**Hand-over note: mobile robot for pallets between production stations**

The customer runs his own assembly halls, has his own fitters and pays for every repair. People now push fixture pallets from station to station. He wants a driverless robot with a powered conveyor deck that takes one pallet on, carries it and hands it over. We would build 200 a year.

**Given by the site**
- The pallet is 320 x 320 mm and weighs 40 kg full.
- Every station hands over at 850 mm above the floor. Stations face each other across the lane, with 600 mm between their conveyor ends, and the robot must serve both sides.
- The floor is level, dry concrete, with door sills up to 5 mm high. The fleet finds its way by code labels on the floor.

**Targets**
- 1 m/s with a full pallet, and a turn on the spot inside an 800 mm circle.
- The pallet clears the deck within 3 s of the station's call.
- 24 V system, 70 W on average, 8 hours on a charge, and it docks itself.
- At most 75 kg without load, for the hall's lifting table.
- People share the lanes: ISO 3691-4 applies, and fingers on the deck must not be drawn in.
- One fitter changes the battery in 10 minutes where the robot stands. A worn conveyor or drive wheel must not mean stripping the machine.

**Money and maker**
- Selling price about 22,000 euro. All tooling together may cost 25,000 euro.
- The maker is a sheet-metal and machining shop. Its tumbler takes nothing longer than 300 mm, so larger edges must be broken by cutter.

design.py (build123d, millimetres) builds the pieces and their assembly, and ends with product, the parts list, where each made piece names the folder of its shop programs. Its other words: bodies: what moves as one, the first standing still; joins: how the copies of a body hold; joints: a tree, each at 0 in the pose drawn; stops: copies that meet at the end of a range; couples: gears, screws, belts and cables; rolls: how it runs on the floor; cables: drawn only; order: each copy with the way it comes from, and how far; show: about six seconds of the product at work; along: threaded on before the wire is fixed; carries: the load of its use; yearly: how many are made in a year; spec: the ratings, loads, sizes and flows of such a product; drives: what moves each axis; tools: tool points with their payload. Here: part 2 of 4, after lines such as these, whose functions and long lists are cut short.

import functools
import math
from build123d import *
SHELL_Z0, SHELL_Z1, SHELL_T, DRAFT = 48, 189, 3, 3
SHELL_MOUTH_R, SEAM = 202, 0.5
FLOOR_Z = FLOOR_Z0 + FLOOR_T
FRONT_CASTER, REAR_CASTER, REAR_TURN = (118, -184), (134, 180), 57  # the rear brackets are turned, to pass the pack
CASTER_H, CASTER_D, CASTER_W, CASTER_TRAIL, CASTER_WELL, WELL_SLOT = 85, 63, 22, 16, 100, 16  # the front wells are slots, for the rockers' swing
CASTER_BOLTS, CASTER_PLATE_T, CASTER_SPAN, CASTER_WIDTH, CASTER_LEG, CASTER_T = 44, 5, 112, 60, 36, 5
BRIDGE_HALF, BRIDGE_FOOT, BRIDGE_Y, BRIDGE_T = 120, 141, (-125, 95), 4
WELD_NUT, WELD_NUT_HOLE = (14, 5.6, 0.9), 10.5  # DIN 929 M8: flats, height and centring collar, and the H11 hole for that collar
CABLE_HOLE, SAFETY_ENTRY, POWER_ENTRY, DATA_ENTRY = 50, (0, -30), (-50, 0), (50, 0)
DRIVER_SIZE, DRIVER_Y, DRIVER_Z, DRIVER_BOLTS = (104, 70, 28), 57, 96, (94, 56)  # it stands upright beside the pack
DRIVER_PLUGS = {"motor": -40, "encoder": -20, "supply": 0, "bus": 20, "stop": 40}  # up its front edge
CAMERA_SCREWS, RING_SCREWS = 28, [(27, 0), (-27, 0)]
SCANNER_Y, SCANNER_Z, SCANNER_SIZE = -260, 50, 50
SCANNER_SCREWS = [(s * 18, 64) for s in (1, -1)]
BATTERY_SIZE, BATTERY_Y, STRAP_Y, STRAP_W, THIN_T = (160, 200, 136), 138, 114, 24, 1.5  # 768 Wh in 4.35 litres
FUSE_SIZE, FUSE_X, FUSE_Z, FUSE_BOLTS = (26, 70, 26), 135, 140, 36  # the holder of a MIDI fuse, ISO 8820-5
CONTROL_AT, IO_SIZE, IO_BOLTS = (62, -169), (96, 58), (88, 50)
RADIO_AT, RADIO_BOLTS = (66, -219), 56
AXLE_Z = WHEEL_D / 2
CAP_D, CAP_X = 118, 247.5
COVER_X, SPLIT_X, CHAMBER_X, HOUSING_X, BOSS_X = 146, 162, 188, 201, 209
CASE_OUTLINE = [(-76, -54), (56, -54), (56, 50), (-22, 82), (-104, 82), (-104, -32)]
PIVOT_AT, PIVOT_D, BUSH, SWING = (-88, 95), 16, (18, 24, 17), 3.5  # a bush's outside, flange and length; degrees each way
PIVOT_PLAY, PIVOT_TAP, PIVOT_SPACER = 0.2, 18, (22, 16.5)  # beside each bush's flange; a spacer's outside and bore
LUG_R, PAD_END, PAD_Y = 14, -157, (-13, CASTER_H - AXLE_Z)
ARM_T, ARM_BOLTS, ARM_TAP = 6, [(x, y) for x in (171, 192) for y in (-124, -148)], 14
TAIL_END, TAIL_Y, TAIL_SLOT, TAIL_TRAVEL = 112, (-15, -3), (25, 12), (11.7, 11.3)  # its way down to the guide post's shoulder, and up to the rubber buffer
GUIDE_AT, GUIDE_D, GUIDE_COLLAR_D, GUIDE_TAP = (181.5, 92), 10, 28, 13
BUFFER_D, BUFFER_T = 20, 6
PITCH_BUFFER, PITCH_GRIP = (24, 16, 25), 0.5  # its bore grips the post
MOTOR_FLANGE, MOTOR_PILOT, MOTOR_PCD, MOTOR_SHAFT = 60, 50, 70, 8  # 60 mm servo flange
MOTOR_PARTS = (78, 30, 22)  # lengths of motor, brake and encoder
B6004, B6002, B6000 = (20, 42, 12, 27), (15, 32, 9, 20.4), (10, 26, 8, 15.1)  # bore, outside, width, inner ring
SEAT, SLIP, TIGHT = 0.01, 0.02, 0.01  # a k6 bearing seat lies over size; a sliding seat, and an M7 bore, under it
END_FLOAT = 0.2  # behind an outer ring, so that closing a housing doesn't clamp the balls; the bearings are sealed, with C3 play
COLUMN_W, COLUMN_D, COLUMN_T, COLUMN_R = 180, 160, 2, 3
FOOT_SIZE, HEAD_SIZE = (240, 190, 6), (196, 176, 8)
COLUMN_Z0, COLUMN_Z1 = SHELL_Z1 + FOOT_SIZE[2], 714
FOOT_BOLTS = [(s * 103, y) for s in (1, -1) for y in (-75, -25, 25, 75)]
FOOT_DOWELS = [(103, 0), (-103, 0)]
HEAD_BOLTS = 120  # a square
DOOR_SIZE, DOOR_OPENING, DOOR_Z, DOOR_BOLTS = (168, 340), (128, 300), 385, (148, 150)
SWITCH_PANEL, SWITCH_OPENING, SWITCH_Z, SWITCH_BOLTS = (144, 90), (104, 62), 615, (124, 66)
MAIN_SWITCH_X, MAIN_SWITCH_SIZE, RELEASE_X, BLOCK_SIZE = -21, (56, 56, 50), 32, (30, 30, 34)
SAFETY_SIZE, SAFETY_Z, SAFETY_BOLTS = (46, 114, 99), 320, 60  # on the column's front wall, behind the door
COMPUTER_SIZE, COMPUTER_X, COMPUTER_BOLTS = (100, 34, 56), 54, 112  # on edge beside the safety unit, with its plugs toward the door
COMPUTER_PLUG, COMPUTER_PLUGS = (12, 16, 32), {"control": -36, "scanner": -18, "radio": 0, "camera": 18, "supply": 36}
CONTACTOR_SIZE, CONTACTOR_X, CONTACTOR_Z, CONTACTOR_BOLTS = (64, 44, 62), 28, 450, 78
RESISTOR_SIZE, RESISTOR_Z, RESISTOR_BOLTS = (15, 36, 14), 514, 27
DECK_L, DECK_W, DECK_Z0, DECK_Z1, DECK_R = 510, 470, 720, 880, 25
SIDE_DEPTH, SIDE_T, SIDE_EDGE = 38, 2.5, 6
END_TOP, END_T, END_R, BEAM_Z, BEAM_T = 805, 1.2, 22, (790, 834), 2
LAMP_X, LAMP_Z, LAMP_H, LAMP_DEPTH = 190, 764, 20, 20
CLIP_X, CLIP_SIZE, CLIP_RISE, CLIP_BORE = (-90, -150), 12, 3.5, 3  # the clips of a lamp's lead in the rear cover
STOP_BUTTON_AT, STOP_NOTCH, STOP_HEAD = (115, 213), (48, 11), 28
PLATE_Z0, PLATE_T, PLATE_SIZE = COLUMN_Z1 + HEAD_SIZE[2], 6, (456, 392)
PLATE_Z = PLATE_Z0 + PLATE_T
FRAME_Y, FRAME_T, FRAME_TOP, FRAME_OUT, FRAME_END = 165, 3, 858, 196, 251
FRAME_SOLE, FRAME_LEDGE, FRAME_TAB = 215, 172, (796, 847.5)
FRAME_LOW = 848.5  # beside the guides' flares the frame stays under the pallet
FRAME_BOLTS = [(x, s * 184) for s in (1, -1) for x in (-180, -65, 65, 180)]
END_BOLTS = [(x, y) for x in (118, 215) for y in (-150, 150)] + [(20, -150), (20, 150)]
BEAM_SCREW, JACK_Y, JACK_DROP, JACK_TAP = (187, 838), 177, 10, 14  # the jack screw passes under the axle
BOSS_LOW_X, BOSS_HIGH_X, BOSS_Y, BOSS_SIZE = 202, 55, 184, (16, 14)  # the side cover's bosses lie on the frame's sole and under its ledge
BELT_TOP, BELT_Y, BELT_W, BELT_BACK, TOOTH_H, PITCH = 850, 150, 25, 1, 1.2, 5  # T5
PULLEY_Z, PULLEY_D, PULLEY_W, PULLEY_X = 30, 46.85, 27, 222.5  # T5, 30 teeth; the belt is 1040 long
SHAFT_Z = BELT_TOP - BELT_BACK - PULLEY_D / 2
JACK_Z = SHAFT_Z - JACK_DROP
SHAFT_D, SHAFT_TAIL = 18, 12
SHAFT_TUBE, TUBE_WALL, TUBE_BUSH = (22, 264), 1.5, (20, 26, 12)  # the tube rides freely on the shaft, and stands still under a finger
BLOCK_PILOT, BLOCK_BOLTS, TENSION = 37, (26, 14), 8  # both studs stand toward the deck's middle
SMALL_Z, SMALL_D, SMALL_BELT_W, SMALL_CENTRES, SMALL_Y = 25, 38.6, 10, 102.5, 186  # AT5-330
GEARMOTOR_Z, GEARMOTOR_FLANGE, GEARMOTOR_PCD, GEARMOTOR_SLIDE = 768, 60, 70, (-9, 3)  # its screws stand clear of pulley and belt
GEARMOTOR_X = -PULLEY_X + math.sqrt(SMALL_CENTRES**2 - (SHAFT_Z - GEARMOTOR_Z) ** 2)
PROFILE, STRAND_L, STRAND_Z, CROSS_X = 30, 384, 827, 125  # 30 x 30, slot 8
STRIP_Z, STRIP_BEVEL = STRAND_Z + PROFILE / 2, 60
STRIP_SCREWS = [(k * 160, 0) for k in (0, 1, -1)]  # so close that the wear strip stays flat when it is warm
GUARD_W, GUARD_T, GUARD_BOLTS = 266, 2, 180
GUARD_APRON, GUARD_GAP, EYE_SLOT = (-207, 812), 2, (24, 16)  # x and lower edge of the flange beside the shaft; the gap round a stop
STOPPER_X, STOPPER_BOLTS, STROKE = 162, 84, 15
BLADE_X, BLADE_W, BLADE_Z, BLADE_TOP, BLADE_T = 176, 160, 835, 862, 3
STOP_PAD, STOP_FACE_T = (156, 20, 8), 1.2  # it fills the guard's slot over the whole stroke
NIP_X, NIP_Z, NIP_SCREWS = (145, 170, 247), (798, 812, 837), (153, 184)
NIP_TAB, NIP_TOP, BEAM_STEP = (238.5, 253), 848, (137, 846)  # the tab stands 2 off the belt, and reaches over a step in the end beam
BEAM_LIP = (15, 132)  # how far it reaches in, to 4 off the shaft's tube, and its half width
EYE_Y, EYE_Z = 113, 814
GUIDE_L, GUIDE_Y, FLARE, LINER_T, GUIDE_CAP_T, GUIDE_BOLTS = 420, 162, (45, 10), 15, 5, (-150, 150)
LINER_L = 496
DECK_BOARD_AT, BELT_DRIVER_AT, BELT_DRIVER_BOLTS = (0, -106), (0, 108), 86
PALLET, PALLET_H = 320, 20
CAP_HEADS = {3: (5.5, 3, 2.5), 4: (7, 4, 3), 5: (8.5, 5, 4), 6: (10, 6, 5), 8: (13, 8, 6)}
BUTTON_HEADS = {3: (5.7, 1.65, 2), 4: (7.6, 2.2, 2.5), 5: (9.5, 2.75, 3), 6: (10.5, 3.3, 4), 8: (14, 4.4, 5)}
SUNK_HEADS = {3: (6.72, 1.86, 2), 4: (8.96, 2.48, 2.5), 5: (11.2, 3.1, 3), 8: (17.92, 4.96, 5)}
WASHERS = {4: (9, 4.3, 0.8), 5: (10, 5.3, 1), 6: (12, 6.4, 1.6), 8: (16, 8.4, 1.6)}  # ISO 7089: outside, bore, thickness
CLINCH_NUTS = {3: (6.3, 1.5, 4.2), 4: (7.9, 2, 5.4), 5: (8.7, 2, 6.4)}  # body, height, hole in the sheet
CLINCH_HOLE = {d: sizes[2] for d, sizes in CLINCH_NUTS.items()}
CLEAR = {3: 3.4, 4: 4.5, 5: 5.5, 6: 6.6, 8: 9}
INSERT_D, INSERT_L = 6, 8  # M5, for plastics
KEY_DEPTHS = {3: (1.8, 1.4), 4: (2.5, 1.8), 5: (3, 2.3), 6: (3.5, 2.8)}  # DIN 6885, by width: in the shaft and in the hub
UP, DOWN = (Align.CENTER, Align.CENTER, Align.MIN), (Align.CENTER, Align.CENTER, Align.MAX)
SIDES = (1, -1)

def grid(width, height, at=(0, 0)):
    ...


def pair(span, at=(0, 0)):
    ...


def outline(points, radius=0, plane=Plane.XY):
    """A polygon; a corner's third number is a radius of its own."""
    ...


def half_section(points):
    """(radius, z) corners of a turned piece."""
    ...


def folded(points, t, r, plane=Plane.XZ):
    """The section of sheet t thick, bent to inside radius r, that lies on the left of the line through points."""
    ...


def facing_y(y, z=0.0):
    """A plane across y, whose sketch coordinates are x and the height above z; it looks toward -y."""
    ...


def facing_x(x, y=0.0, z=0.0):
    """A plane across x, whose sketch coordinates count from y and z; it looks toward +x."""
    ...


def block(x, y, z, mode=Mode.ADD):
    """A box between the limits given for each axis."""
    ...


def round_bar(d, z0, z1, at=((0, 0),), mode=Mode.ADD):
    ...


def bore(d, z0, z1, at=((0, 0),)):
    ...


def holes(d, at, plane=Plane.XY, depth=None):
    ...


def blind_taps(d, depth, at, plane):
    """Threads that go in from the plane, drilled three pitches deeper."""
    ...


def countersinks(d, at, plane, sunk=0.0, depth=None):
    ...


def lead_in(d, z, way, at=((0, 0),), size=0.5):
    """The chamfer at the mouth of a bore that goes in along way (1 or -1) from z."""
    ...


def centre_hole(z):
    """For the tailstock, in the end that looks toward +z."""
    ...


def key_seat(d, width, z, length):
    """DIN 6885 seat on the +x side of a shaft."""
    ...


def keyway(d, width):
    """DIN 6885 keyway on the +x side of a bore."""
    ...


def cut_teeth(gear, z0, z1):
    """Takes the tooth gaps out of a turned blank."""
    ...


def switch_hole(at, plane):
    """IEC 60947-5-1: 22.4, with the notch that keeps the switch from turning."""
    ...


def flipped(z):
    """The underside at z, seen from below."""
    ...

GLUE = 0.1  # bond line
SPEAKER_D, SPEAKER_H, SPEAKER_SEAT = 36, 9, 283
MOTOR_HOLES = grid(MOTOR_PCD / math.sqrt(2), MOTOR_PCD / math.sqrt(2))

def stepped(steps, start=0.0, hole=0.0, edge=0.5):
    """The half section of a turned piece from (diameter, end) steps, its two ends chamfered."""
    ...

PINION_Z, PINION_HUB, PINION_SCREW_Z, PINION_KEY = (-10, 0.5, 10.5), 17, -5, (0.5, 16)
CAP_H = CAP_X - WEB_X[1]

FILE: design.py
def hub_cap_section():
    r, head = CAP_D / 2, SUNK_HEADS[8][0] / 2
    inside = [(head, CAP_H), (CLEAR[8] / 2, CAP_H - head + CLEAR[8] / 2), (CLEAR[8] / 2, 0)]
    return [(18, 0), (18, CAP_H - 5), (r, CAP_H - 5), (r, CAP_H - 2), (r - 2, CAP_H), *inside]


@functools.cache
def make_hub_cap():
    """Covers the wheel's dish, and is the end washer that clamps wheel, sleeve, bearing and gear."""
    with BuildPart() as p:
        revolve(half_section(hub_cap_section()), Axis.Z)
    return p.part


PIVOT_END, SPACER_END = HOUSING_X + 1 + PIVOT_PLAY, SPLIT_X - 1 - PIVOT_PLAY  # the bushes' flanges are 1 thick
PIVOT_SEAT = (PIVOT_D - 0.04, -PIVOT_END, PIVOT_END)


def pivot_axle_section():
    return stepped([(PIVOT_SEAT[0], PIVOT_END)], -PIVOT_END, edge=1)


def make_pivot_axle():
    """Passes through both legs of the bridge and both rockers, and so keeps the two wheels parallel."""
    with BuildPart() as p:
        revolve(half_section(pivot_axle_section()), Axis.Z)
        for s in SIDES:
            blind_taps(6, PIVOT_TAP, [(0, 0)], Plane.XY.offset(s * PIVOT_END))
    return p.part


def pivot_spacer_section():
    return stepped([(PIVOT_SPACER[0], SPACER_END - BRIDGE_HALF)], 0, PIVOT_SPACER[1])


@functools.cache
def make_pivot_spacer():
    with BuildPart() as p:
        revolve(half_section(pivot_spacer_section()), Axis.Z)
    return p.part


@functools.cache
def make_caster_arm():
    """The rocker's nose, screwed onto the housing's pad; turned over, it serves the left side. The origin lies on the robot's axis."""
    half, root = CASTER_WIDTH / 2 - 1, CASE_OUTLINE[-1][0] - 11
    (x0, x1), (y0, y1) = [[at + s * half for s in (-1, 1)] for at in FRONT_CASTER]
    with BuildPart() as p:
        extrude(outline([(HOUSING_X, root), (SPLIT_X, root), (SPLIT_X, -140, 12), (x0, y1), (x0, y0), (x1, y0), (HOUSING_X, PAD_END - 4, 12)], 4), ARM_T)
        holes(CLEAR[6], ARM_BOLTS)
        holes(5, grid(CASTER_BOLTS, CASTER_BOLTS, FRONT_CASTER))
    return p.part


GUIDE_COLLAR = AXLE_Z + TAIL_Y[0] - PITCH_BUFFER[2]
GUIDE_SHOULDER, BUFFER_Z = AXLE_Z + TAIL_Y[0] - TAIL_TRAVEL[0], AXLE_Z + TAIL_Y[1] + TAIL_TRAVEL[1]
GUIDE_TOP = BUFFER_Z + BUFFER_T


def guide_post_section():
    return stepped([(d, z - FLOOR_Z) for d, z in ((GUIDE_COLLAR_D, GUIDE_COLLAR), (PITCH_BUFFER[1] + PITCH_GRIP, GUIDE_SHOULDER), (GUIDE_D, GUIDE_TOP))])


@functools.cache
def make_guide_post():
    """Its collar seats the pitch buffer, its shoulder stops the tail, and the washer on its top backs the rubber buffer."""
    with BuildPart() as p:
        revolve(half_section(guide_post_section()), Axis.Z)
        blind_taps(5, GUIDE_TAP, [(0, 0)], Plane.XY)
        blind_taps(5, GUIDE_TAP, [(0, 0)], Plane.XY.offset(GUIDE_TOP - FLOOR_Z))
    return p.part


@functools.cache
def ring(outside, inside, height):
    with BuildPart() as p:
        round_bar(outside, 0, height)
        bore(inside, 0, height)
    return p.part


@functools.cache
def make_buffer():
    """It is stretched over the guide post."""
    return ring(BUFFER_D, GUIDE_D - 0.6, BUFFER_T)


# ================================================================ column
COLUMN_H = COLUMN_Z1 - COLUMN_Z0
DOOR_SCREWS = [(s * DOOR_BOLTS[0] / 2, k * DOOR_BOLTS[1]) for s in SIDES for k in (-1, 0, 1)]
SWITCH_SCREWS = grid(*SWITCH_BOLTS)


def column_channel():
    """Half of the column's section, open toward +y."""
    x, y = COLUMN_W / 2, COLUMN_D / 2
    return folded([(-x, 0), (-x, -y), (x, -y), (x, 0)], COLUMN_T, COLUMN_R, Plane.XY)


def make_column_front():
    with BuildPart() as p:
        extrude(column_channel(), COLUMN_H)
    return p.part


def make_column_back():
    back = facing_y(-COLUMN_D / 2, DOOR_Z - COLUMN_Z0)
    with BuildPart() as p:
        extrude(column_channel(), COLUMN_H)
        switches = (0, SWITCH_Z - DOOR_Z)
        with BuildSketch(back):  # openings for service and for the switches
            RectangleRounded(*DOOR_OPENING, 10)
            with Locations(switches):
                RectangleRounded(*SWITCH_OPENING, 4)
        extrude(amount=5, both=True, mode=Mode.SUBTRACT)
        holes(CLINCH_HOLE[4], DOOR_SCREWS + grid(*SWITCH_BOLTS, switches), back, 5)
    return p.part


def make_column_door():
    with BuildPart() as p:
        with BuildSketch():
            RectangleRounded(*DOOR_SIZE, 8)
        extrude(amount=THIN_T)
        holes(CLEAR[4], DOOR_SCREWS)
    return p.part


def make_switch_panel():
    """Carries the main switch and the brake release, within reach of who pushes the robot."""
    with BuildPart() as p:
        with BuildSketch():
            RectangleRounded(*SWITCH_PANEL, 8)
        extrude(amount=THIN_T)
        holes(CLEAR[4], SWITCH_SCREWS)
        for x in (MAIN_SWITCH_X, RELEASE_X):
            switch_hole((x, 0), Plane.XY)
    return p.part


def make_column_foot():
    with BuildPart() as p:
        with BuildSketch():
            RectangleRounded(*FOOT_SIZE[:2], 6)
            RectangleRounded(COLUMN_W - 24, COLUMN_D - 24, 20, mode=Mode.SUBTRACT)
        extrude(amount=FOOT_SIZE[2])
        holes(CLEAR[8], FOOT_BOLTS)
        holes(6, FOOT_DOWELS)
    return p.part


def make_column_head():
    with BuildPart() as p:
        with BuildSketch():
            RectangleRounded(*HEAD_SIZE[:2], 6)
            RectangleRounded(HEAD_BOLTS - 16, HEAD_BOLTS - 16, 20, mode=Mode.SUBTRACT)
        extrude(amount=HEAD_SIZE[2])
        holes(8, grid(HEAD_BOLTS, HEAD_BOLTS))
    return p.part


# ================================================================ deck frame
END_SCREWS = [(s * x, s * y) for s in SIDES for x, y in END_BOLTS]
LOW_BOSSES, HIGH_BOSSES = ([p for s in SIDES for p in pair(2 * x, (0, s * BOSS_Y))] for x in (BOSS_LOW_X, BOSS_HIGH_X))


def make_deck_plate():
    with BuildPart() as p:
        with BuildSketch():
            RectangleRounded(*PLATE_SIZE, 4)
            with Locations(*pair(320)):
                RectangleRounded(96, 220, 20, mode=Mode.SUBTRACT)
        extrude(amount=PLATE_T)
        holes(CABLE_HOLE, [(0, 0)])
        holes(CLEAR[8], grid(HEAD_BOLTS, HEAD_BOLTS))
        holes(CLEAR[5], LOW_BOSSES)
        countersinks(5, [(x, -y) for x, y in FRAME_BOLTS], flipped(0))
        holes(4, END_SCREWS + pair(BELT_DRIVER_BOLTS, BELT_DRIVER_AT))
        holes(3, grid(*IO_BOLTS, DECK_BOARD_AT))
    return p.part


GEARMOTOR_HOLES = grid(GEARMOTOR_PCD / math.sqrt(2), GEARMOTOR_PCD / math.sqrt(2))
BLOCK_SCREWS, TENSION_SCREWS = ([(k * BLOCK_BOLTS[0], s * BLOCK_BOLTS[1]) for s in SIDES] for k in SIDES)
RAIL_BOLTS = pair(2 * CROSS_X, (0, STRAND_Z))
GUIDE_SCREW_Y = BOSS_Y
PORT_D, PORT_BORE, PORT_Z = 22, 8, 765
CABLE_PORTS = [(x, PORT_Z) for x in (18, -18, 100)]


@functools.cache
def make_side_frame():
    """The rear one; the front one is the same piece turned round. The origin lies under the web's inner face."""
    t, top, out, bend = FRAME_T, FRAME_TOP - PLATE_Z, FRAME_OUT - FRAME_Y, 2 * FRAME_T
    web, (tab0, tab1) = facing_y(0, -PLATE_Z), FRAME_TAB
    end, (button_x, button_y) = FRAME_END - bend, STOP_BUTTON_AT
    right = [(FRAME_SOLE, PLATE_Z + bend), (FRAME_SOLE + 4, PLATE_Z + bend), (end, PLATE_Z + 34), (end, FRAME_LOW, 1)]
    right += [(FRAME_LEDGE, FRAME_LOW, 1), (FRAME_LEDGE, FRAME_TOP - bend)]
    with BuildPart() as p:
        extrude(outline(right + [(-x, *rest) for x, *rest in right[::-1]], plane=web), t, dir=(0, 1, 0))
        extrude(folded([(0, 20), (0, 0), (out, 0)], t, t, Plane.YZ), FRAME_SOLE, both=True)
        extrude(folded([(out, top), (0, top), (0, top - 20)], t, t, Plane.YZ), FRAME_LEDGE, both=True)
        tabs = [(-FRAME_END, out), (-FRAME_END, 0), (FRAME_END, 0), (FRAME_END, out)]
        extrude(folded(tabs, t, t, Plane.XY.offset(tab0 - PLATE_Z)), tab1 - tab0)
        x, y = -button_x, button_y - FRAME_Y  # shelf for the stop button
        shelf = [(x - 20, 20), (x + 20, 20), (x + 20, y + 17, 8), (x - 20, y + 17, 8)]
        extrude(outline(shelf, plane=Plane.XY.offset(top - t)), t)
        switch_hole((x, y), Plane.XY.offset(top))
        holes(CLINCH_HOLE[5], [(x, GUIDE_SCREW_Y - FRAME_Y) for x in GUIDE_BOLTS], Plane.XY.offset(top), 5)
        holes(CLINCH_HOLE[5], [(x, y - FRAME_Y) for x, y in FRAME_BOLTS if y > 0], depth=5)
        holes(BLOCK_PILOT + 0.3, pair(2 * PULLEY_X, (0, SHAFT_Z)), web, 4)
        holes(5, [(s * (PULLEY_X - x), SHAFT_Z + z) for s in SIDES for x, z in BLOCK_SCREWS], web, 4)  # for flush-head clinch studs
        holes(CLEAR[8], RAIL_BOLTS, web, 4)
        holes(CLEAR[5], [(0, STRAND_Z)], web, 4)
        for x, z in ((BOSS_LOW_X, 0), (BOSS_HIGH_X, top)):
            holes(CLEAR[5], pair(2 * x, (0, BOSS_Y - FRAME_Y)), Plane.XY.offset(z), 5)
        holes(PORT_D, CABLE_PORTS, web, 4)
        with BuildSketch(web):  # slots that slacken the motor's belt enough to lift it over a flange, and tension it
            slide = GEARMOTOR_SLIDE[1] - GEARMOTOR_SLIDE[0]
            with Locations((GEARMOTOR_X + sum(GEARMOTOR_SLIDE) / 2, GEARMOTOR_Z)):
                SlotCenterToCenter(slide, 26.4)
                with Locations(*GEARMOTOR_HOLES):
                    SlotCenterToCenter(slide, CLEAR[5])
        extrude(amount=4, both=True, mode=Mode.SUBTRACT)
        across = facing_x(0, -FRAME_Y, -PLATE_Z)
        for s in SIDES:
            holes(CLINCH_HOLE[4], [BEAM_SCREW], across.offset(s * FRAME_END), 4)
            holes(CLEAR[5], [(JACK_Y, JACK_Z)], across.offset(s * FRAME_END), 4)
    return p.part


BEAM_HOLES = pair(2 * BEAM_SCREW[0], (0, BEAM_SCREW[1])), pair(2 * JACK_Y, (0, JACK_Z))


@functools.cache
def make_end_beam():
    """Its lip keeps fingers out beside the shaft; the origin lies in its inner face, at its lower edge."""
    height = BEAM_Z[1] - BEAM_Z[0]
    relief = height - 2 * BEAM_T - 1
    face = facing_x(0, 0, -BEAM_Z[0])
    with BuildPart() as p:
        extrude(folded([(-16, 0), (BEAM_T, 0), (BEAM_T, height)], BEAM_T, BEAM_T), FRAME_Y - 3, both=True)
        block((0, BEAM_T), (-FRAME_OUT, FRAME_OUT), (2 * BEAM_T, height))
        inner, top, step = GUIDE_Y + FLARE[1] + 1, FRAME_TOP - BEAM_Z[0], BEAM_STEP[1] - BEAM_Z[0]
        ear = [(BEAM_STEP[0], height), (FRAME_OUT, height), (FRAME_OUT, top, 2), (inner, top, 4), (inner, step), (BEAM_STEP[0], step, 2)]
        for s in SIDES:  # two ears keep fingers from the belts' ends and out of the side covers
            extrude(outline([(s * y, *rest) for y, *rest in ear], plane=Plane.YZ), BEAM_T, dir=(1, 0, 0))
        block((0, BEAM_T), (-BEAM_STEP[0], BEAM_STEP[0]), (relief, height), Mode.SUBTRACT)
        extrude(folded([(BEAM_T, relief), (BEAM_T, height), (-BEAM_LIP[0], height)], BEAM_T, BEAM_T), BEAM_LIP[1], both=True)
        holes(CLEAR[4], BEAM_HOLES[0], face, 3)
        holes(CLEAR[5], BEAM_HOLES[1], face, 3)
    return p.part


@functools.cache
def make_end_cover():
    """Half of the deck's underside and one end; the origin lies on the column's axis."""
    x = FRAME_END + BEAM_T + END_T
    with BuildPart() as p:
        extrude(folded([(SEAM, 0), (x, 0), (x, END_TOP - PLATE_Z0 + END_T)], END_T, END_R), FRAME_OUT, both=True)
        with BuildSketch():
            RectangleRounded(HEAD_SIZE[0] + 3, HEAD_SIZE[1] + 3, 7)
        extrude(amount=END_T, mode=Mode.SUBTRACT)
        holes(CLEAR[4], END_BOLTS, depth=2)
        holes(11, [(x, y) for x, y in LOW_BOSSES if x > 0], depth=2)  # for the heads of the side covers' screws
    return p.part


@functools.cache
def side_body(inset=0.0, below=0.0):
    """The side cover's outer shape, lying on its open side, or the room inside it."""
    grow = below * math.tan(math.radians(DRAFT)) - inset
    with BuildPart() as p:
        with BuildSketch(Plane.XY.offset(-below)):
            RectangleRounded(DECK_L + 2 * grow, DECK_Z1 - DECK_Z0 + 2 * grow, DECK_R + grow)
        extrude(amount=SIDE_DEPTH + below - inset, taper=DRAFT)
        fillet(p.faces().sort_by(Axis.Z)[-1].edges(), SIDE_EDGE - inset)
    return p.part


DECK_MID = (DECK_Z0 + DECK_Z1) / 2
LAMP_CORNER = 1.6  # the cutter's radius
LENS_X = LAMP_X + LAMP_CORNER + GLUE


def lamp_notch(s):
    low, high = (LAMP_Z - DECK_MID + k * (LAMP_H / 2 + GLUE) for k in (-1, 1))
    return outline([(s * LAMP_X, low, LAMP_CORNER), (s * 270, low), (s * 270, high), (s * LAMP_X, high, LAMP_CORNER)])


def button_notch():
    x, (width, depth), top = STOP_BUTTON_AT[0], STOP_NOTCH, DECK_Z1 - DECK_MID
    return outline([(x - width / 2, top - depth, 7), (x + width / 2, top - depth, 7), (x + width / 2, top + 10), (x - width / 2, top + 10)])


@functools.cache
def make_side_cover():
    with BuildPart() as p:
        add(side_body())
        add(side_body(SIDE_T, 5), mode=Mode.SUBTRACT)
        for s in SIDES:
            extrude(Pos(0, 0, SIDE_DEPTH - LAMP_DEPTH) * lamp_notch(s), SIDE_DEPTH, mode=Mode.SUBTRACT)
        extrude(button_notch(), SIDE_DEPTH, mode=Mode.SUBTRACT)
    return p.part


@functools.cache
def make_button_collar():
    """The floor of the side cover's notch: it keeps fingers and dirt from the motor's belt."""
    (width, depth), reach = STOP_NOTCH, (FRAME_OUT + 0.5, DECK_W / 2 - SIDE_T - 1)
    with BuildPart() as p:
        with BuildSketch():
            with Locations((0, sum(reach) / 2 - STOP_BUTTON_AT[1])):
                RectangleRounded(width + 6, reach[1] - reach[0], 3)
        extrude(amount=DECK_Z1 - depth - FRAME_TOP)
        holes(STOP_HEAD + 0.6, [(0, 0)])
    return p.part


@functools.cache
def make_cover_boss():
    """Its flange is glued inside the side cover; the origin lies on its screw, in the face that bears on the frame."""
    (width, height), wall = BOSS_SIZE, DECK_W / 2 - SIDE_T - GLUE - BOSS_Y
    with BuildPart() as p:
        side = [(-6, 0), (wall, 0), (wall, height), (-8, height, 2), (-8, 1)]
        extrude(outline(side, plane=Plane.YZ), width / 2, both=True)
        block((-width, width), (wall - 3, wall), (0, height + 6))
        bore(INSERT_D, 0, INSERT_L)
        bore(CLEAR[5], 0, INSERT_L + 3)
    return p.part


@functools.cache
def make_deck_lens():
    """An opal block that wraps round the cover's corner; x runs toward the corner, y outward."""
    length = DECK_L / 2 - 1.5 - LENS_X
    depth = LAMP_DEPTH - GLUE
    with BuildPart() as p:
        front = [(0, 0), (0, -depth), (9, -depth), (9, 6 - depth, 2), (length - 11, 6 - depth, 2), (length - 11, -depth)]
        extrude(outline(front + [(length + 0.5, -depth), (length - 0.5, 0, SIDE_EDGE)]), LAMP_H / 2, both=True)
    return p.part


# ================================================================ conveyor
def profile_section():
    """30 x 30 with four 8 mm T-slots and a core hole for M8."""
    half = PROFILE / 2
    flank = [(half + 1, 4.1), (half - 2.2, 4.1), (half - 2.2, 8.25), (half - 5, 8.25), (half - 9, 4.25)]
    with BuildSketch() as s:
        RectangleRounded(PROFILE, PROFILE, 2)
        Circle(3.4, mode=Mode.SUBTRACT)
        with PolarLocations(0, 4):
            add(outline(flank + [(x, -y) for x, y in flank[::-1]]), mode=Mode.SUBTRACT)
    return s.sketch


@functools.cache
def make_strand_rail():
    with BuildPart() as p:
        extrude(Plane.YZ * profile_section(), STRAND_L / 2, both=True)
        holes(CLEAR[8], pair(2 * CROSS_X), Plane.XZ, PROFILE)
    return p.part


CROSS_L, CROSS_TAP = 2 * FRAME_Y - 2 * PROFILE, 22


@functools.cache
def make_cross_member():
    with BuildPart() as p:
        extrude(profile_section(), CROSS_L / 2, both=True)
        for s in SIDES:
            holes(8, [(0, 0)], Plane.XY.offset(s * CROSS_L / 2), CROSS_TAP)
    return p.part


STRIP_T = BELT_TOP - BELT_BACK - TOOTH_H - STRIP_Z


def strip_section():
    """Its lips keep the belt on its track, and stay 1 below the pallet."""
    half, track, lip = PROFILE / 2 - 0.3, BELT_W / 2 + 0.4, STRIP_T + TOOTH_H
    return [(-half, 0), (half, 0), (half, lip), (track, lip), (track, STRIP_T), (-track, STRIP_T), (-track, lip), (-half, lip)]


@functools.cache
def make_wear_strip():
    """Its bevelled ends lead the belt's teeth on."""
    half, run = STRAND_L / 2, 10 * math.tan(math.radians(STRIP_BEVEL))
    with BuildPart() as p:
        extrude(outline(strip_section(), plane=Plane.YZ), half, both=True)
        extrude(outline([(-half, 0), (half, 0), (half - run, 10), (run - half, 10)], plane=Plane.XZ), PROFILE, both=True, mode=Mode.INTERSECT)
        countersinks(5, STRIP_SCREWS, Plane.XY.offset(STRIP_T), 0.4)
    return p.part


PULLEY_Y0, BEARING_Y = BELT_Y - PULLEY_W / 2, FRAME_Y + 1
TAIL_Y0, TAIL_Y1 = BEARING_Y + B6002[2], 202
TAIL_KEY = (192, 16)  # middle and length
PULLEY_KEYS = [(s * BELT_Y, 20) for s in SIDES]


def conveyor_shaft_section():
    d = B6002[0]
    steps = [(d + SEAT, -PULLEY_Y0), (SHAFT_D, PULLEY_Y0), (d + SEAT, TAIL_Y0), (SHAFT_TAIL - SLIP, TAIL_Y1)]
    return stepped(steps, -TAIL_Y0)


def make_conveyor_shaft():
    with BuildPart() as p:
        revolve(half_section(conveyor_shaft_section()), Axis.Z)
        centre_hole(TAIL_Y1)
        for z, length in PULLEY_KEYS:
            key_seat(B6002[0], 5, z, length)
        key_seat(SHAFT_TAIL, 4, *TAIL_KEY)
    return p.part


def shaft_tube_section():
    (d, length), (seat, _, depth) = SHAFT_TUBE, TUBE_BUSH
    end = [(d / 2 - TUBE_WALL, depth), (seat / 2, depth), (seat / 2, 0.3), (seat / 2 + 0.3, 0), (d / 2, 0)]
    return end + [(r, length - z) for r, z in end[::-1]]


def make_shaft_tube():
    """Both ends are bored H7 for the bushes."""
    with BuildPart() as p:
        revolve(half_section(shaft_tube_section()), Axis.Z)
    return p.part


T5_GROOVE, AT5_GROOVE = (3.3, 1.8, 1.6), (3.7, 2.7, 1.1)  # ISO 17396: width at the tips, width at the root, depth; without its radii


def t5_outline(teeth, d, groove=T5_GROOVE):
    """A pulley of 5 mm pitch, with a groove on +x."""
    mouth, root, depth = groove
    tip = math.sqrt(d**2 - mouth**2) / 2
    with BuildSketch() as s:
        Circle(d / 2)
        with PolarLocations(0, teeth):
            flank = [(d / 2 - depth, root / 2), (tip, mouth / 2), (tip + 1, mouth / 2 + 0.5)]
            add(outline(flank + [(x, -y) for x, y in flank[::-1]]), mode=Mode.SUBTRACT)
    return s.sketch


def pulley_section():
    return stepped([(PULLEY_D, PULLEY_W), (19, BEARING_Y - PULLEY_Y0 - 0.1)], 0, B6002[0] + SEAT, 0.3)


@functools.cache
def make_drive_pulley():
    with BuildPart() as p:
        revolve(half_section(pulley_section()), Axis.Z)
        cut_teeth(t5_outline(PULLEY_Z, PULLEY_D + 0.02), 0, PULLEY_W)
        keyway(B6002[0], 5)
    return p.part


IDLER_D = PULLEY_D - 2 * TOOTH_H  # it runs on the tips of the belt's teeth
IDLER_GROOVE = (27.2, -B6000[2] - 1.3, -B6000[2])  # for DIN 472 26


def idler_section():
    (groove, z0, z1), r, seat, half = IDLER_GROOVE, IDLER_D / 2, (B6000[1] - TIGHT) / 2, PULLEY_W / 2
    outside = [(r - 0.5, -half), (r, 0.5 - half), (r, half - 0.5), (r - 0.5, half)]
    inside = [(seat - 2.5, half), (seat - 2.5, B6000[2]), (seat, B6000[2]), (seat, z1), (groove / 2, z1), (groove / 2, z0)]
    return outside + inside + [(seat, z0), (seat, 0.5 - half), (seat + 0.5, -half)]


@functools.cache
def make_idler():
    with BuildPart() as p:
        revolve(half_section(idler_section()), Axis.Z)
    return p.part


TENSION_T, BLOCK_Y0 = 16, FRAME_Y + FRAME_T
AXLE_GROOVE = (9.6, -B6000[2] - 1.3, -B6000[2])  # for DIN 471 10
AXLE_END, AXLE_TAP = BLOCK_Y0 - BELT_Y + TENSION_T - 1, 12


def idler_axle_section():
    (groove, z0, z1), d = AXLE_GROOVE, B6000[0]
    steps = [(d, z0), (groove, z1), (d, B6000[2]), (14, BLOCK_Y0 - BELT_Y), (d - SLIP, AXLE_END)]
    return stepped(steps, z0 - 2)


@functools.cache
def make_idler_axle():
    with BuildPart() as p:
        revolve(half_section(idler_axle_section()), Axis.Z)
        blind_taps(5, AXLE_TAP, [(0, 0)], Plane.XY.offset(AXLE_END))
    return p.part


BLOCK_T, FLANGE_T = 9, 4


def bearing_block_outline():
    r, x = BLOCK_PILOT / 2 + 2.5, BLOCK_BOLTS[0] + 7
    return outline([(x, -r, 6), (x, r, 6), (-r, r, 15), (-r, -r, 15)])


@functools.cache
def make_bearing_block():
    """Its pilot enters the side frame; the origin lies in the face that bears on the frame."""
    mouth = BEARING_Y - BLOCK_Y0
    with BuildPart() as p:
        extrude(bearing_block_outline(), FLANGE_T)
        round_bar(BLOCK_PILOT, mouth - 0.5, BLOCK_T)
        bore(B6002[1] - TIGHT, mouth - 0.5, mouth + B6002[2] + END_FLOAT)
        lead_in(B6002[1], mouth - 0.5, 1)
        bore(B6002[1] - 6, 0, BLOCK_T)
        holes(CLEAR[5], BLOCK_SCREWS)
    return p.part


TENSION_X, TENSION_H = (-38, 18), 44


@functools.cache
def make_tension_block():
    """The jack screw draws it toward the deck's end, along its slots; two threads let it serve either side."""
    with BuildPart() as p:
        with BuildSketch():
            with Locations((sum(TENSION_X) / 2, 0)):
                Rectangle(TENSION_X[1] - TENSION_X[0], TENSION_H)
            with Locations(*TENSION_SCREWS):
                SlotCenterToCenter(TENSION, CLEAR[5], mode=Mode.SUBTRACT)
        extrude(amount=TENSION_T)
        holes(B6000[0], [(0, 0)])
        blind_taps(5, JACK_TAP, pair(2 * JACK_DROP, (0, JACK_Y - BLOCK_Y0)), Plane.YZ.offset(TENSION_X[1]))
    return p.part


def guide_outline(length, setback=0.0):
    """Flared at both ends, and straight where it is longer than the guide; y = 0 is the edge that guides the pallet."""
    x, (run, rise), width = GUIDE_L / 2, FLARE, FRAME_OUT - GUIDE_Y
    half = [(x - run, setback, 40), *[(x, setback + rise, 20)] * (length > GUIDE_L), (length / 2, setback + rise), (length / 2, width)]
    return outline(half + [(-x, *rest) for x, *rest in half[::-1]], 3)


GUIDE_HOLES = [(x, GUIDE_SCREW_Y - GUIDE_Y) for x in sorted((*GUIDE_BOLTS, -BOSS_HIGH_X, BOSS_HIGH_X))]


@functools.cache
def make_guide_liner():
    """Its ends close the side cover's corners, over the motor's belt."""
    with BuildPart() as p:
        extrude(guide_outline(LINER_L), LINER_T)
        holes(CLEAR[5], GUIDE_HOLES)
    return p.part

@functools.cache
def make_guide_cap():
    with BuildPart() as p:
        extrude(guide_outline(GUIDE_L, 1), GUIDE_CAP_T)
        countersinks(5, GUIDE_HOLES, Plane.XY.offset(GUIDE_CAP_T))
    return p.part


BLADE_SCREWS = [(-2, s * 12) for s in SIDES]


@functools.cache
def make_stop_blade():
    """The origin lies on the stopper's top plate."""
    x = BLADE_X - STOPPER_X
    with BuildPart() as p:
        extrude(folded([(-11, 0), (x, 0), (x, BLADE_TOP - BLADE_Z)], BLADE_T, BLADE_T), BLADE_W / 2, both=True)
        fillet(p.faces().sort_by(Axis.Z)[-1].edges().filter_by(Axis.X), 4)
        holes(CLEAR[4], BLADE_SCREWS)
    return p.part


@functools.cache
def make_stop_pad():
    """Cellular polyurethane: it takes the 1.3 J of a full pallet at belt speed in half its thickness."""
    with BuildPart() as p:
        Box(*STOP_PAD, align=UP)
    return p.part


@functools.cache
def make_stop_face():
    """Spreads the blow over the pad, and lets the stop slide down a pallet that presses on it."""
    with BuildPart() as p:
        with BuildSketch():
            RectangleRounded(*STOP_PAD[:2], 2)
        extrude(amount=STOP_FACE_T)
    return p.part


EYE_REACH = FRAME_Y - PROFILE - EYE_Y


@functools.cache
def make_sensor_bracket():
    """The origin lies on the screw, in the rail's inner face."""
    low = EYE_Z - STRAND_Z - 8
    with BuildPart() as p:
        extrude(folded([(-EYE_REACH - 11, low), (0, low), (0, 9)], 2, 2, Plane.YZ), 10, both=True)
        holes(12.4, [(0, -EYE_REACH)])
        holes(CLEAR[5], [(0, 0)], Plane.XZ, 3)
    return p.part


@functools.cache
def make_nip_guard():
    """Keeps fingers from where the belt runs onto its pulley, and its tab from where the belt runs down behind the end beam.

    It slides along the rail with the idler. The origin lies in the face on the rail, level with the pulley's axis; x points to the deck's end.
    """
    (x0, x1, x2), (z0, z1, z2) = [x - PULLEY_X for x in NIP_X], [z - SHAFT_Z for z in NIP_Z]
    (tab0, tab1), t, top, side = [x - PULLEY_X for x in NIP_TAB], THIN_T, NIP_TOP - SHAFT_Z, facing_y(0)
    bend = top - 2 * t
    with BuildPart() as p:
        with BuildSketch(side):
            add(outline([(x0, z1), (x1, z1), (x1, z0), (x2, z0), (x2, z2, 1), (tab1, z2, 1), (tab1, bend, 0), (x0, bend)], 4))
            with Locations((0, z0 / 2)):
                SlotCenterToCenter(-z0, SHAFT_D + 3, rotation=90, mode=Mode.SUBTRACT)
        extrude(amount=t)
        extrude(folded([(PROFILE - t, top), (-t, top), (-t, bend - 2)], t, t, facing_x(tab0)), tab1 - tab0, dir=(1, 0, 0))
        holes(CLEAR[5], [(x - PULLEY_X, STRAND_Z - SHAFT_Z) for x in NIP_SCREWS], side, 2 * t)
    return p.part


@functools.cache
def make_left_nip_guard():
    with BuildPart() as p:
        add(make_nip_guard())
        mirror(about=Plane.XZ, mode=Mode.REPLACE)
    return p.part


def make_deck_guard():
    """Covers the electronics and both stoppers; one flange stands on the end beam's lip, and the other hangs beside the shaft."""
    (left, low), right, t = GUARD_APRON, FRAME_END - BEAM_T, GUARD_T
    stop = BLADE_T + STOP_PAD[2] + STOP_FACE_T
    with BuildPart() as p:
        extrude(folded([(right, BEAM_Z[1] - STRIP_Z), (right, t), (left, t), (left, low - STRIP_Z)], t, t), GUARD_W / 2, both=True)
        with BuildSketch():
            with Locations(*pair(2 * BLADE_X - stop)):
                RectangleRounded(stop + 2 * GUARD_GAP, BLADE_W + 2 * GUARD_GAP, GUARD_GAP)
            with Locations(*EYE_PLACES[::2]):
                SlotOverall(*EYE_SLOT)
        extrude(amount=t, mode=Mode.SUBTRACT)
        holes(CLEAR[5], grid(2 * CROSS_X, GUARD_BOLTS))
        holes(EYE_SLOT[1], [EYE_PLACES[1]])
    return p.part


# ================================================================ standard parts
def socket(key, top, depth):
    with BuildSketch(Plane.XY.offset(top)) as s:
        RegularPolygon(key / 2, 6, major_radius=False)
    extrude(s.sketch, depth, dir=(0, 0, -1), mode=Mode.SUBTRACT)


def shank(d, length):
    tip = min(0.12 * d, 0.6)
    return [(0, -length), (d / 2 - tip, -length), (d / 2, tip - length)]


@functools.cache
def cap_screw(d, length):
    head, high, key = CAP_HEADS[d]
    with BuildPart() as p:
        revolve(half_section(shank(d, length) + [(d / 2, 0), (head / 2, 0), (head / 2, 0.9 * high), (0.45 * head, high), (0, high)]), Axis.Z)
        socket(key, high, 0.55 * high)
    return p.part


@functools.cache
def button_screw(d, length):
    head, high, key = BUTTON_HEADS[d]
    dome = [(head / 2, 0.15 * high), (0.45 * head, 0.4 * high), (0.62 * key, high), (0, high)]
    with BuildPart() as p:
        revolve(half_section(shank(d, length) + [(d / 2, 0), (head / 2, 0)] + dome), Axis.Z)
        socket(key, high, 0.6 * high)
    return p.part


@functools.cache
def sunk_screw(d, length):
    head, high, key = SUNK_HEADS[d]
    with BuildPart() as p:
        revolve(half_section(shank(d, length) + [(d / 2, -high), (head / 2, 0), (0, 0)]), Axis.Z)
        socket(key, 0, 0.7 * high)
    return p.part


@functools.cache
def set_screw(d, length):
    with BuildPart() as p:
        revolve(half_section(shank(d, length) + [(d / 2, 0), (0, 0)]), Axis.Z)
        socket(d / 2, 0, 0.39 * length)
    return p.part


def hexagon(flats, z0, z1):
    with BuildSketch(Plane.XY.offset(z0)) as s:
        RegularPolygon(flats / 2, 6, major_radius=False)
    extrude(s.sketch, z1 - z0, dir=(0, 0, 1))


@functools.cache
def nut(d, flats, height):
    with BuildPart() as p:
        hexagon(flats, 0, height)
        holes(d, [(0, 0)])
    return p.part


@functools.cache
def make_weld_nut():
    """As welded, with its three projections melted down; its collar lies in the sheet's hole."""
    flats, height, collar = WELD_NUT
    with BuildPart() as p:
        hexagon(flats, 0, height)
        round_bar(WELD_NUT_HOLE - 0.1, -collar, 0)
        holes(8, [(0, 0)])
    return p.part


@functools.cache
def hex_spacer(d, flats, height, stud):
    with BuildPart() as p:
        hexagon(flats, 0, height)
        round_bar(d, -stud, 0)
        bore(d, height - 2 * d, height)
    return p.part


@functools.cache
def dowel(d, length):
    with BuildPart() as p:
        revolve(half_section(stepped([(d, length)], edge=d / 10)), Axis.Z)
    return p.part


@functools.cache
def key(width, length):
    """DIN 6885 A; it stands on x = 0 and lies along z."""
    with BuildPart() as p:
        with BuildSketch(Plane.YZ):
            SlotOverall(length, width, rotation=90)
        extrude(amount=width)
    return p.part


@functools.cache
def inner_ring(bearing):
    with BuildPart() as p:
        revolve(half_section(stepped([(bearing[3], bearing[2])], 0, bearing[0], 0.3)), Axis.Z)
    return p.part


@functools.cache
def outer_ring(bearing):
    with BuildPart() as p:
        revolve(half_section(stepped([(bearing[1], bearing[2])], 0, bearing[3] + 0.6, 0.3)), Axis.Z)
    return p.part


@functools.cache
def circlip(outside, inside, thick, gap):
    with BuildPart() as p:
        add(ring(outside, inside, thick))
        block((0, outside), (-gap / 2, gap / 2), (0, thick), Mode.SUBTRACT)
    return p.part


@functools.cache
def clinch_nut(d):
    body, height, hole = CLINCH_NUTS[d]
    with BuildPart() as p:
        round_bar(body, 0, height)
        round_bar(hole, -0.9, 0)
        holes(d, [(0, 0)])
    return p.part


@functools.cache
def clinch_stud(d, length):
    """Its head lies flush in the sheet's far face."""
    with BuildPart() as p:
        revolve(half_section([(r, -z) for r, z in shank(d, length)] + [(d / 2, 0), (0, 0)]), Axis.Z)
    return p.part


@functools.cache
def make_weld_stud():
    with BuildPart() as p:
        add(clinch_stud(4, 10))
        round_bar(5.5, 0, 0.8)
    return p.part


def washer(d):
    return ring(*WASHERS[d])


def on_washer(d):
    """Lifts a screw or nut by its washer."""
    return Pos(0, 0, WASHERS[d][2])


LUG_BARREL, LUG_RISE = (8, 22), 2.5


@functools.cache
def make_insert():
    with BuildPart() as p:
        round_bar(INSERT_D, -INSERT_L, 0)
        holes(5, [(0, 0)])
    return p.part


@functools.cache
def make_cable_lug():
    """An insulated ring terminal; its barrel points along y."""
    with BuildPart() as p:
        round_bar(9, 0, 0.8)
        block((-3, 3), (0, LUG_BARREL[0] + 1), (0, 0.8))
        holes(4.3, [(0, 0)])
        with Locations(Pos(0, LUG_BARREL[0], LUG_RISE) * Rot(-90, 0, 0)):
            Cylinder(3.3, LUG_BARREL[1] - LUG_BARREL[0], align=UP)
    return p.part


@functools.cache
def make_t_nut():
    """For the 8 mm slot; z = 0 is the profile's face, and the slot runs along x."""
    with BuildPart() as p:
        block((-8, 8), (-6.5, 6.5), (-6.2, -2.2))
        block((-8, 8), (-3.9, 3.9), (-2.2, -0.7))
        holes(5, [(0, 0)])
    return p.part


@functools.cache
def make_port_grommet():
    r = PORT_D / 2
    with BuildPart() as p:
        revolve(half_section([(PORT_BORE / 2, -1.5, 1), *grommet_rim(r, 1, FRAME_T), (PORT_BORE / 2, FRAME_T + 1.5, 1)]), Axis.Z)
    return p.part


def grommet_rim(r, lip, panel):
    """It sits in a panel that lies between z = 0 and its thickness, and its lips fold to pass the hole."""
    return [(r + lip, -1.5), (r + lip, 0), (r, 0), (r, panel), (r + lip, panel), (r + lip, panel + 1.5)]


def cable_entry(panel, leads):
    """A slit grommet that grips each of the column's leads, and takes their weight off the plugs."""
    with BuildPart() as p:
        revolve(half_section([(0, -1.5), *grommet_rim(CABLE_HOLE / 2, 2, panel), (0, panel + 1.5)]), Axis.Z)
        for x, y, d in leads.values():
            holes(d, [(x, y)])
    return p.part


@functools.cache
def make_cable_clip():
    """Its adhesive foot stands on z = 0; the lead is pressed in from above and lies along x."""
    with BuildPart() as p:
        with BuildSketch():
            RectangleRounded(CLIP_SIZE, CLIP_SIZE, 2)
        extrude(amount=1.5)
        with BuildSketch(Plane.YZ):
            with Locations((0, CLIP_RISE)):
                Circle(CLIP_BORE / 2 + 1)
                Circle(CLIP_BORE / 2, mode=Mode.SUBTRACT)
                Rectangle(CLIP_BORE - 0.5, CLIP_BORE, align=(Align.CENTER, Align.MIN), mode=Mode.SUBTRACT)
        extrude(amount=CLIP_SIZE / 4, both=True)
    return p.part


@functools.cache
def flanged_bush(inside, outside, flange, length):
    """Its flange, 1 thick, stands on z = 0."""
    r, o, end = inside / 2, outside / 2, 1 - length
    with BuildPart() as p:
        revolve(half_section([(r, 1), (flange / 2, 1), (flange / 2, 0), (o, 0), (o, end + 0.5), (o - 0.3, end), (r, end)]), Axis.Z)
    return p.part


# ================================================================ bought units unless said
@functools.cache
def make_caster_plate():
    with BuildPart() as p:
        with BuildSketch():
            RectangleRounded(CASTER_WIDTH - 2, CASTER_WIDTH - 2, 5)
        extrude(amount=-CASTER_PLATE_T)
        round_bar(40, -CASTER_PLATE_T, -11)
        round_bar(12, -11, -16)
        holes(CLEAR[5], grid(CASTER_BOLTS, CASTER_BOLTS))
    return p.part


@functools.cache
def make_caster_fork():
    z = CASTER_D / 2 - CASTER_H
    with BuildPart() as p:
        leg = [(-15, -12), (15, -12), (CASTER_TRAIL + 9, z - 8, 7), (CASTER_TRAIL - 9, z - 8, 7)]
        extrude(outline(leg, plane=Plane.YZ), CASTER_W / 2 + 3.5, both=True)
        block((-CASTER_W / 2 - 0.5, CASTER_W / 2 + 0.5), (-40, 40), (-CASTER_H, -16), Mode.SUBTRACT)
        round_bar(42, -11.05, -16)
        bore(12.1, -11, -16)
        with Locations(Pos(0, CASTER_TRAIL, z) * Rot(0, 90, 0)):
            Cylinder(4, CASTER_W + 10)
    return p.part


@functools.cache
def make_caster_wheel():
    with BuildPart() as p:
        Cylinder(CASTER_D / 2, CASTER_W)
        fillet(p.edges().filter_by(GeomType.CIRCLE), 4)
        holes(8.1, [(0, 0)])
    return p.part


def motor_outline():
    with BuildSketch() as s:
        Rectangle(MOTOR_FLANGE, MOTOR_FLANGE)
        with Locations(*grid(MOTOR_FLANGE, MOTOR_FLANGE)):
            RectangleRounded(22, 22, 5, mode=Mode.SUBTRACT)
    return s.sketch


MOTOR_FLANGE_T = 7


@functools.cache
def make_wheel_motor():
    """Case and stator; the shaft points along +z from the flange."""
    with BuildPart() as p:
        with BuildSketch():
            RectangleRounded(MOTOR_FLANGE, MOTOR_FLANGE, 4)
        extrude(amount=-MOTOR_FLANGE_T)
        holes(CLEAR[5], MOTOR_HOLES)
        extrude(motor_outline(), -MOTOR_PARTS[0])
        round_bar(MOTOR_PILOT - SLIP, 0, 3)
        bore(MOTOR_SHAFT + 0.1, -MOTOR_PARTS[0], 3)
        bore(29, -14, 12 - MOTOR_PARTS[0])
    return p.part


@functools.cache
def make_wheel_rotor():
    with BuildPart() as p:
        round_bar(MOTOR_SHAFT - SLIP, 6 - sum(MOTOR_PARTS), SPLIT_X - COVER_X + PINION_Z[2])
        round_bar(28, -14.2, 12.2 - MOTOR_PARTS[0])
        block((0.5 - MOTOR_SHAFT / 2, -5), (-5, 5), (5, 16), Mode.SUBTRACT)
        key_seat(MOTOR_SHAFT, 3, SPLIT_X - COVER_X + PINION_KEY[0], PINION_KEY[1])
    return p.part


@functools.cache
def make_wheel_brake():
    with BuildPart() as p:
        extrude(motor_outline(), -MOTOR_PARTS[1])
        holes(MOTOR_SHAFT + 0.1, [(0, 0)])
    return p.part


@functools.cache
def make_wheel_encoder():
    with BuildPart() as p:
        round_bar(52, 0, -MOTOR_PARTS[2])
        chamfer(p.edges().sort_by(Axis.Z)[0], 2)
        bore(MOTOR_SHAFT + 0.1, 0, 5 - MOTOR_PARTS[2])
    return p.part


def unit(size, radius=3, taps=(), ears=0, sockets=()):
    """A cased unit that stands on z = 0. taps: M4 holes in its underside. ears: the span of two M4 lugs. sockets: (x, y, z) limits of each."""
    with BuildPart() as p:
        with BuildSketch():
            RectangleRounded(*size[:2], radius)
        extrude(amount=size[2])
        if taps:
            bore(4, 0, 8, taps)
        if ears:
            block((-ears / 2 - 5, ears / 2 + 5), (-8, 8), (0, 3))
            holes(CLEAR[4], pair(ears))
            lead_in(CLEAR[4], 0, 1, pair(ears), 1.4)  # it clears a weld stud's flange
        for limits in sockets:
            block(*limits)
    return p.part


SOCKET = 20  # a wheel driver's, with its plug in
PACK_SOCKET = (16, (37, 73), (88, 124))  # how far it stands out of each side, and its limits along and up the pack


@functools.cache
def make_wheel_driver():
    """Both its sides are tapped, so that it stands the same way up on either leg."""
    edge, middle, top = -DRIVER_SIZE[1] / 2, DRIVER_SIZE[2] / 2, DRIVER_SIZE[2]
    sockets = [((x - 8, x + 8), (edge - SOCKET, edge), (middle - 9, middle + 9)) for x in DRIVER_PLUGS.values()]
    with BuildPart() as p:
        add(unit(DRIVER_SIZE, taps=grid(*DRIVER_BOLTS), sockets=sockets))
        bore(4, top - 8, top, grid(*DRIVER_BOLTS))
    return p.part


def make_battery():
    """Its load socket is on the right and its charge socket on the left; it is drawn out from under the bridge by its strap."""
    (width, _, top), (out, along_it, up) = BATTERY_SIZE, PACK_SOCKET
    with BuildPart() as p:
        add(unit(BATTERY_SIZE, 6, sockets=[((s * width / 2, s * (width / 2 + out)), along_it, up) for s in SIDES]))
        block((-60, 60), (-10, 10), (top, top + 8))
        block((-50, 50), (-10, 10), (top, top + 6), Mode.SUBTRACT)
    return p.part


def make_computer():
    """It stands on its edge, with its five plugs in."""
    (length, width, top), (along_it, across_it, out) = COMPUTER_SIZE, COMPUTER_PLUG
    plugs = [((x - along_it / 2, x + along_it / 2), (-across_it / 2, across_it / 2), (top, top + out)) for x in COMPUTER_PLUGS.values()]
    with BuildPart() as p:
        add(unit(COMPUTER_SIZE, ears=COMPUTER_BOLTS, sockets=plugs))
        for z in range(8, top, 8):  # cooling fins
            block((-length, length), (width / 2 - 4, width / 2), (z - 2.5, z + 2.5), Mode.SUBTRACT)
    return p.part


def make_radio():
    with BuildPart() as p:
        add(unit((44, 36, 16), ears=RADIO_BOLTS))
        with Locations(Pos(0, 10, 16)):  # stub aerial
            Cylinder(4, 48, align=UP)
    return p.part


TERMINAL, POLE_X, POLE_DEPTH, COIL_DEPTH = 8, 14, 46, 28  # how far terminals stand out; the places of a contactor's poles and of its coil's plug


@functools.cache
def make_contactor():
    """Both poles lie at its upper end, along x, and the plug of coil and mirror contact at the lower."""
    end = CONTACTOR_SIZE[0] / 2
    poles = [((end, end + TERMINAL), (s * POLE_X - 7, s * POLE_X + 7), (POLE_DEPTH - 14, POLE_DEPTH + 8)) for s in SIDES]
    plug = ((-end - TERMINAL, -end), (POLE_X - 6, POLE_X + 6), (COIL_DEPTH - 6, COIL_DEPTH + 6))
    return unit(CONTACTOR_SIZE, ears=CONTACTOR_BOLTS, sockets=[*poles, plug])


def make_safety_unit():
    _, height, depth = SAFETY_SIZE
    return unit(SAFETY_SIZE, ears=SAFETY_BOLTS, sockets=[((-20, 20), (s * height / 2, s * (height / 2 + TERMINAL)), (15, depth - 4)) for s in SIDES])


def make_precharge_resistor():
    return unit(RESISTOR_SIZE, 2, ears=RESISTOR_BOLTS)


def make_belt_driver():
    return unit((74, 46, 26), ears=BELT_DRIVER_BOLTS, sockets=[((-30, 30), (-28, -23), (10, 22))])


@functools.cache
def make_fuse_holder():
    return unit(FUSE_SIZE, ears=FUSE_BOLTS)


def make_speaker():
    with BuildPart() as p:
        round_bar(SPEAKER_D, 0, SPEAKER_H - 4)
        round_bar(20, 0, SPEAKER_H)
    return p.part


def make_camera():
    with BuildPart() as p:
        add(unit((38, 38, 40)))
        round_bar(20, -8, 0)
        bore(3, 0, 7, grid(CAMERA_SCREWS, CAMERA_SCREWS))
    return p.part


def make_ring_light():
    with BuildPart() as p:
        add(ring(64, 47, 10))
        bore(3, 3, 10, RING_SCREWS)
    return p.part


def make_scanner():
    """Its black head shows in the window."""
    with BuildPart() as p:
        add(unit((SCANNER_SIZE, SCANNER_SIZE, 26)))
        with Locations((0, 0, 26)):
            Cone(24.5, 22, 40, align=UP)
        holes(3, [(x, z - SCANNER_Z) for x, z in SCANNER_SCREWS], facing_y(SCANNER_SIZE / 2), 7)
    return p.part


def panel_head(d, head, high, reach, edge):
    """The operator of a panel switch: its head stands on z = 0, and its threaded neck goes through the panel."""
    with BuildPart() as p:
        round_bar(head, 0, high)
        fillet(p.edges().sort_by(Axis.Z)[-1], edge)
        round_bar(d, -reach, 0)
    return p.part


@functools.cache
def panel_body(d, size):
    """The contact block, whose ring screws onto the neck from behind."""
    with BuildPart() as p:
        add(unit(size))
        bore(d, size[2] - 10, size[2])
    return p.part


@functools.cache
def make_stop_button():
    """Its red mushroom shows in the side cover's notch, and stands 10 above the cover for a stroke of 4.5."""
    with BuildPart() as p:
        add(panel_head(22, STOP_HEAD, 12, 12, 1))
        block((-1.6, 1.6), (-12.6, 0), (-2.5, 0))
        round_bar(18, 12, 20)
        round_bar(30, 20, 32)
        fillet(p.edges().sort_by(Axis.Z)[-1], 7)
    return p.part


def make_switch_knob(d, high):
    with BuildPart() as p:
        add(panel_head(22, d, 8, THIN_T + 9.5, 2))
        block((-1.6, 1.6), (-12.6, 0), (-THIN_T, 0))
        block((-d / 10, d / 10), (2 - d / 2, d / 2 - 2), (8, high))
    return p.part


def make_gearmotor():
    with BuildPart() as p:
        revolve(half_section(stepped([(57, -55), (52, 0), (26, 2.5)], -125, edge=1)), Axis.Z)
        with BuildSketch():
            RectangleRounded(GEARMOTOR_FLANGE, GEARMOTOR_FLANGE, 4)
        extrude(amount=-10)
        bore(5, 0, -10, GEARMOTOR_HOLES)
        bore(SHAFT_TAIL + 0.1, -20, 3)
    return p.part


def make_gearmotor_shaft():
    with BuildPart() as p:
        round_bar(SHAFT_TAIL - SLIP, -19.9, TAIL_Y1 - FRAME_Y)
        key_seat(SHAFT_TAIL, 4, TAIL_KEY[0] - FRAME_Y, TAIL_KEY[1])
    return p.part


SMALL_FLANGE, SMALL_HUB, SMALL_SCREW_Z = 44, 30, 11
TAIL_KEY_X = SHAFT_TAIL / 2 - KEY_DEPTHS[4][0]


@functools.cache
def make_motor_pulley():
    """Stock AT5 pulley with flanges, whose set screw bears on the key; the origin lies in the middle of its teeth."""
    half = SMALL_BELT_W / 2 + 0.5
    with BuildPart() as p:
        steps = [(SMALL_FLANGE, -half), (SMALL_D, half), (SMALL_FLANGE, half + 1), (SMALL_HUB, 15)]
        revolve(half_section(stepped(steps, -half - 1, SHAFT_TAIL, 0.3)), Axis.Z)
        cut_teeth(t5_outline(SMALL_Z, SMALL_D + 0.02, AT5_GROOVE), -half, half)
        keyway(SHAFT_TAIL, 4)
        holes(4, [(0, SMALL_SCREW_Z)], Plane.YZ.offset(SMALL_HUB / 2), SMALL_HUB / 2)
    return p.part


T5_BELT, AT5_BELT = (BELT_BACK, 2.6, 1.8), (1.5, 3.6, 2.5)  # ISO 17396: back, and a tooth's width at root and tip


@functools.cache
def timing_belt(centres, d, width, profile, idler=False):
    """Over two pulleys on the x axis; its teeth are drawn along the straight runs only."""
    r, free, (back, root, tip) = d / 2, centres / 2 - 12, profile
    with BuildPart() as p:
        with BuildSketch():
            SlotCenterToCenter(centres, d + 2 * back)
            SlotCenterToCenter(centres, d, mode=Mode.SUBTRACT)
            tooth = [(-root / 2, 0.2), (-tip / 2, -TOOTH_H), (tip / 2, -TOOTH_H), (root / 2, 0.2)]
            for s in SIDES:
                with Locations((0, s * r)), GridLocations(PITCH, 1, int(2 * free / PITCH), 1):
                    add(outline([(x, s * y) for x, y in tooth]))
            if idler:
                with BuildSketch():
                    with Locations((centres / 2 - 7, 0)):
                        SlotCenterToCenter(14, d + back)
                        SlotCenterToCenter(14, d - 2 * TOOTH_H, mode=Mode.SUBTRACT)
                    with Locations((centres / 2 + d / 2 - 12, 0)):
                        Rectangle(d, 2 * d, mode=Mode.INTERSECT)
        extrude(amount=width / 2, both=True)
    return p.part


STOPPER_TOP, STOPPER_H, SLIDE_T, ROD_D = BLADE_Z - STROKE - 8, 62, 8, 12
STOPPER_RODS = [(0, s * 22) for s in SIDES]


@functools.cache
def make_stopper():
    """Twin-rod electric stopper; the origin lies at the top of its case, between the rods."""
    back, slot = CROSS_X + PROFILE / 2 - STOPPER_X, STRAND_Z - STOPPER_TOP
    with BuildPart() as p:
        block((back, 14), (-35, 35), (-STOPPER_H, 0))
        block((back, back + 4), (-50, 50), (-14, slot + 9))
        holes(CLEAR[5], pair(STOPPER_BOLTS, (0, slot)), Plane.YZ, 30)
        bore(ROD_D + 0.1, -48, 0, STOPPER_RODS)
        bore(ROD_D + 6, -48 + 4, -44 + STROKE + 4, STOPPER_RODS)
    return p.part


@functools.cache
def make_stopper_slide():
    with BuildPart() as p:
        block((-11, 9), (-30, 30), (STROKE, STROKE + SLIDE_T))
        round_bar(ROD_D, -29, STROKE, STOPPER_RODS)
        round_bar(ROD_D + 5, -29, -25, STOPPER_RODS)
        holes(4, BLADE_SCREWS)
    return p.part


@functools.cache
def make_eye():
    """M12 photoelectric sensor that looks up from z = 0."""
    with BuildPart() as p:
        round_bar(12, -55, 0)
    return p.part


# ================================================================ the pallet that it carries
def make_pallet_frame():
    with BuildPart() as p:
        with BuildSketch():
            RectangleRounded(PALLET, PALLET, 14)
            RectangleRounded(PALLET - 80, PALLET - 110, 6, mode=Mode.SUBTRACT)
        extrude(amount=PALLET_H - 4)
    return p.part


def make_pallet_plate():
    with BuildPart() as p:
        with BuildSketch():
            RectangleRounded(PALLET - 55, PALLET - 70, 8)
        extrude(amount=4)
    return p.part


def make_pallet_nest():
    with BuildPart() as p:
        block((-95, -22), (-12, 100), (0, 13))
        block((55, 95), (-70, -38), (0, 8))
        block((-30, 70), (-45, -9), (0, 1))
    return p.part


def make_workpiece():
    with BuildPart() as p:
        round_bar(104, 0, 12)
        round_bar(60, 12, 20)
        bore(36, 4, 20)
        with PolarLocations(41, 6):
            Hole(4)
    return p.part
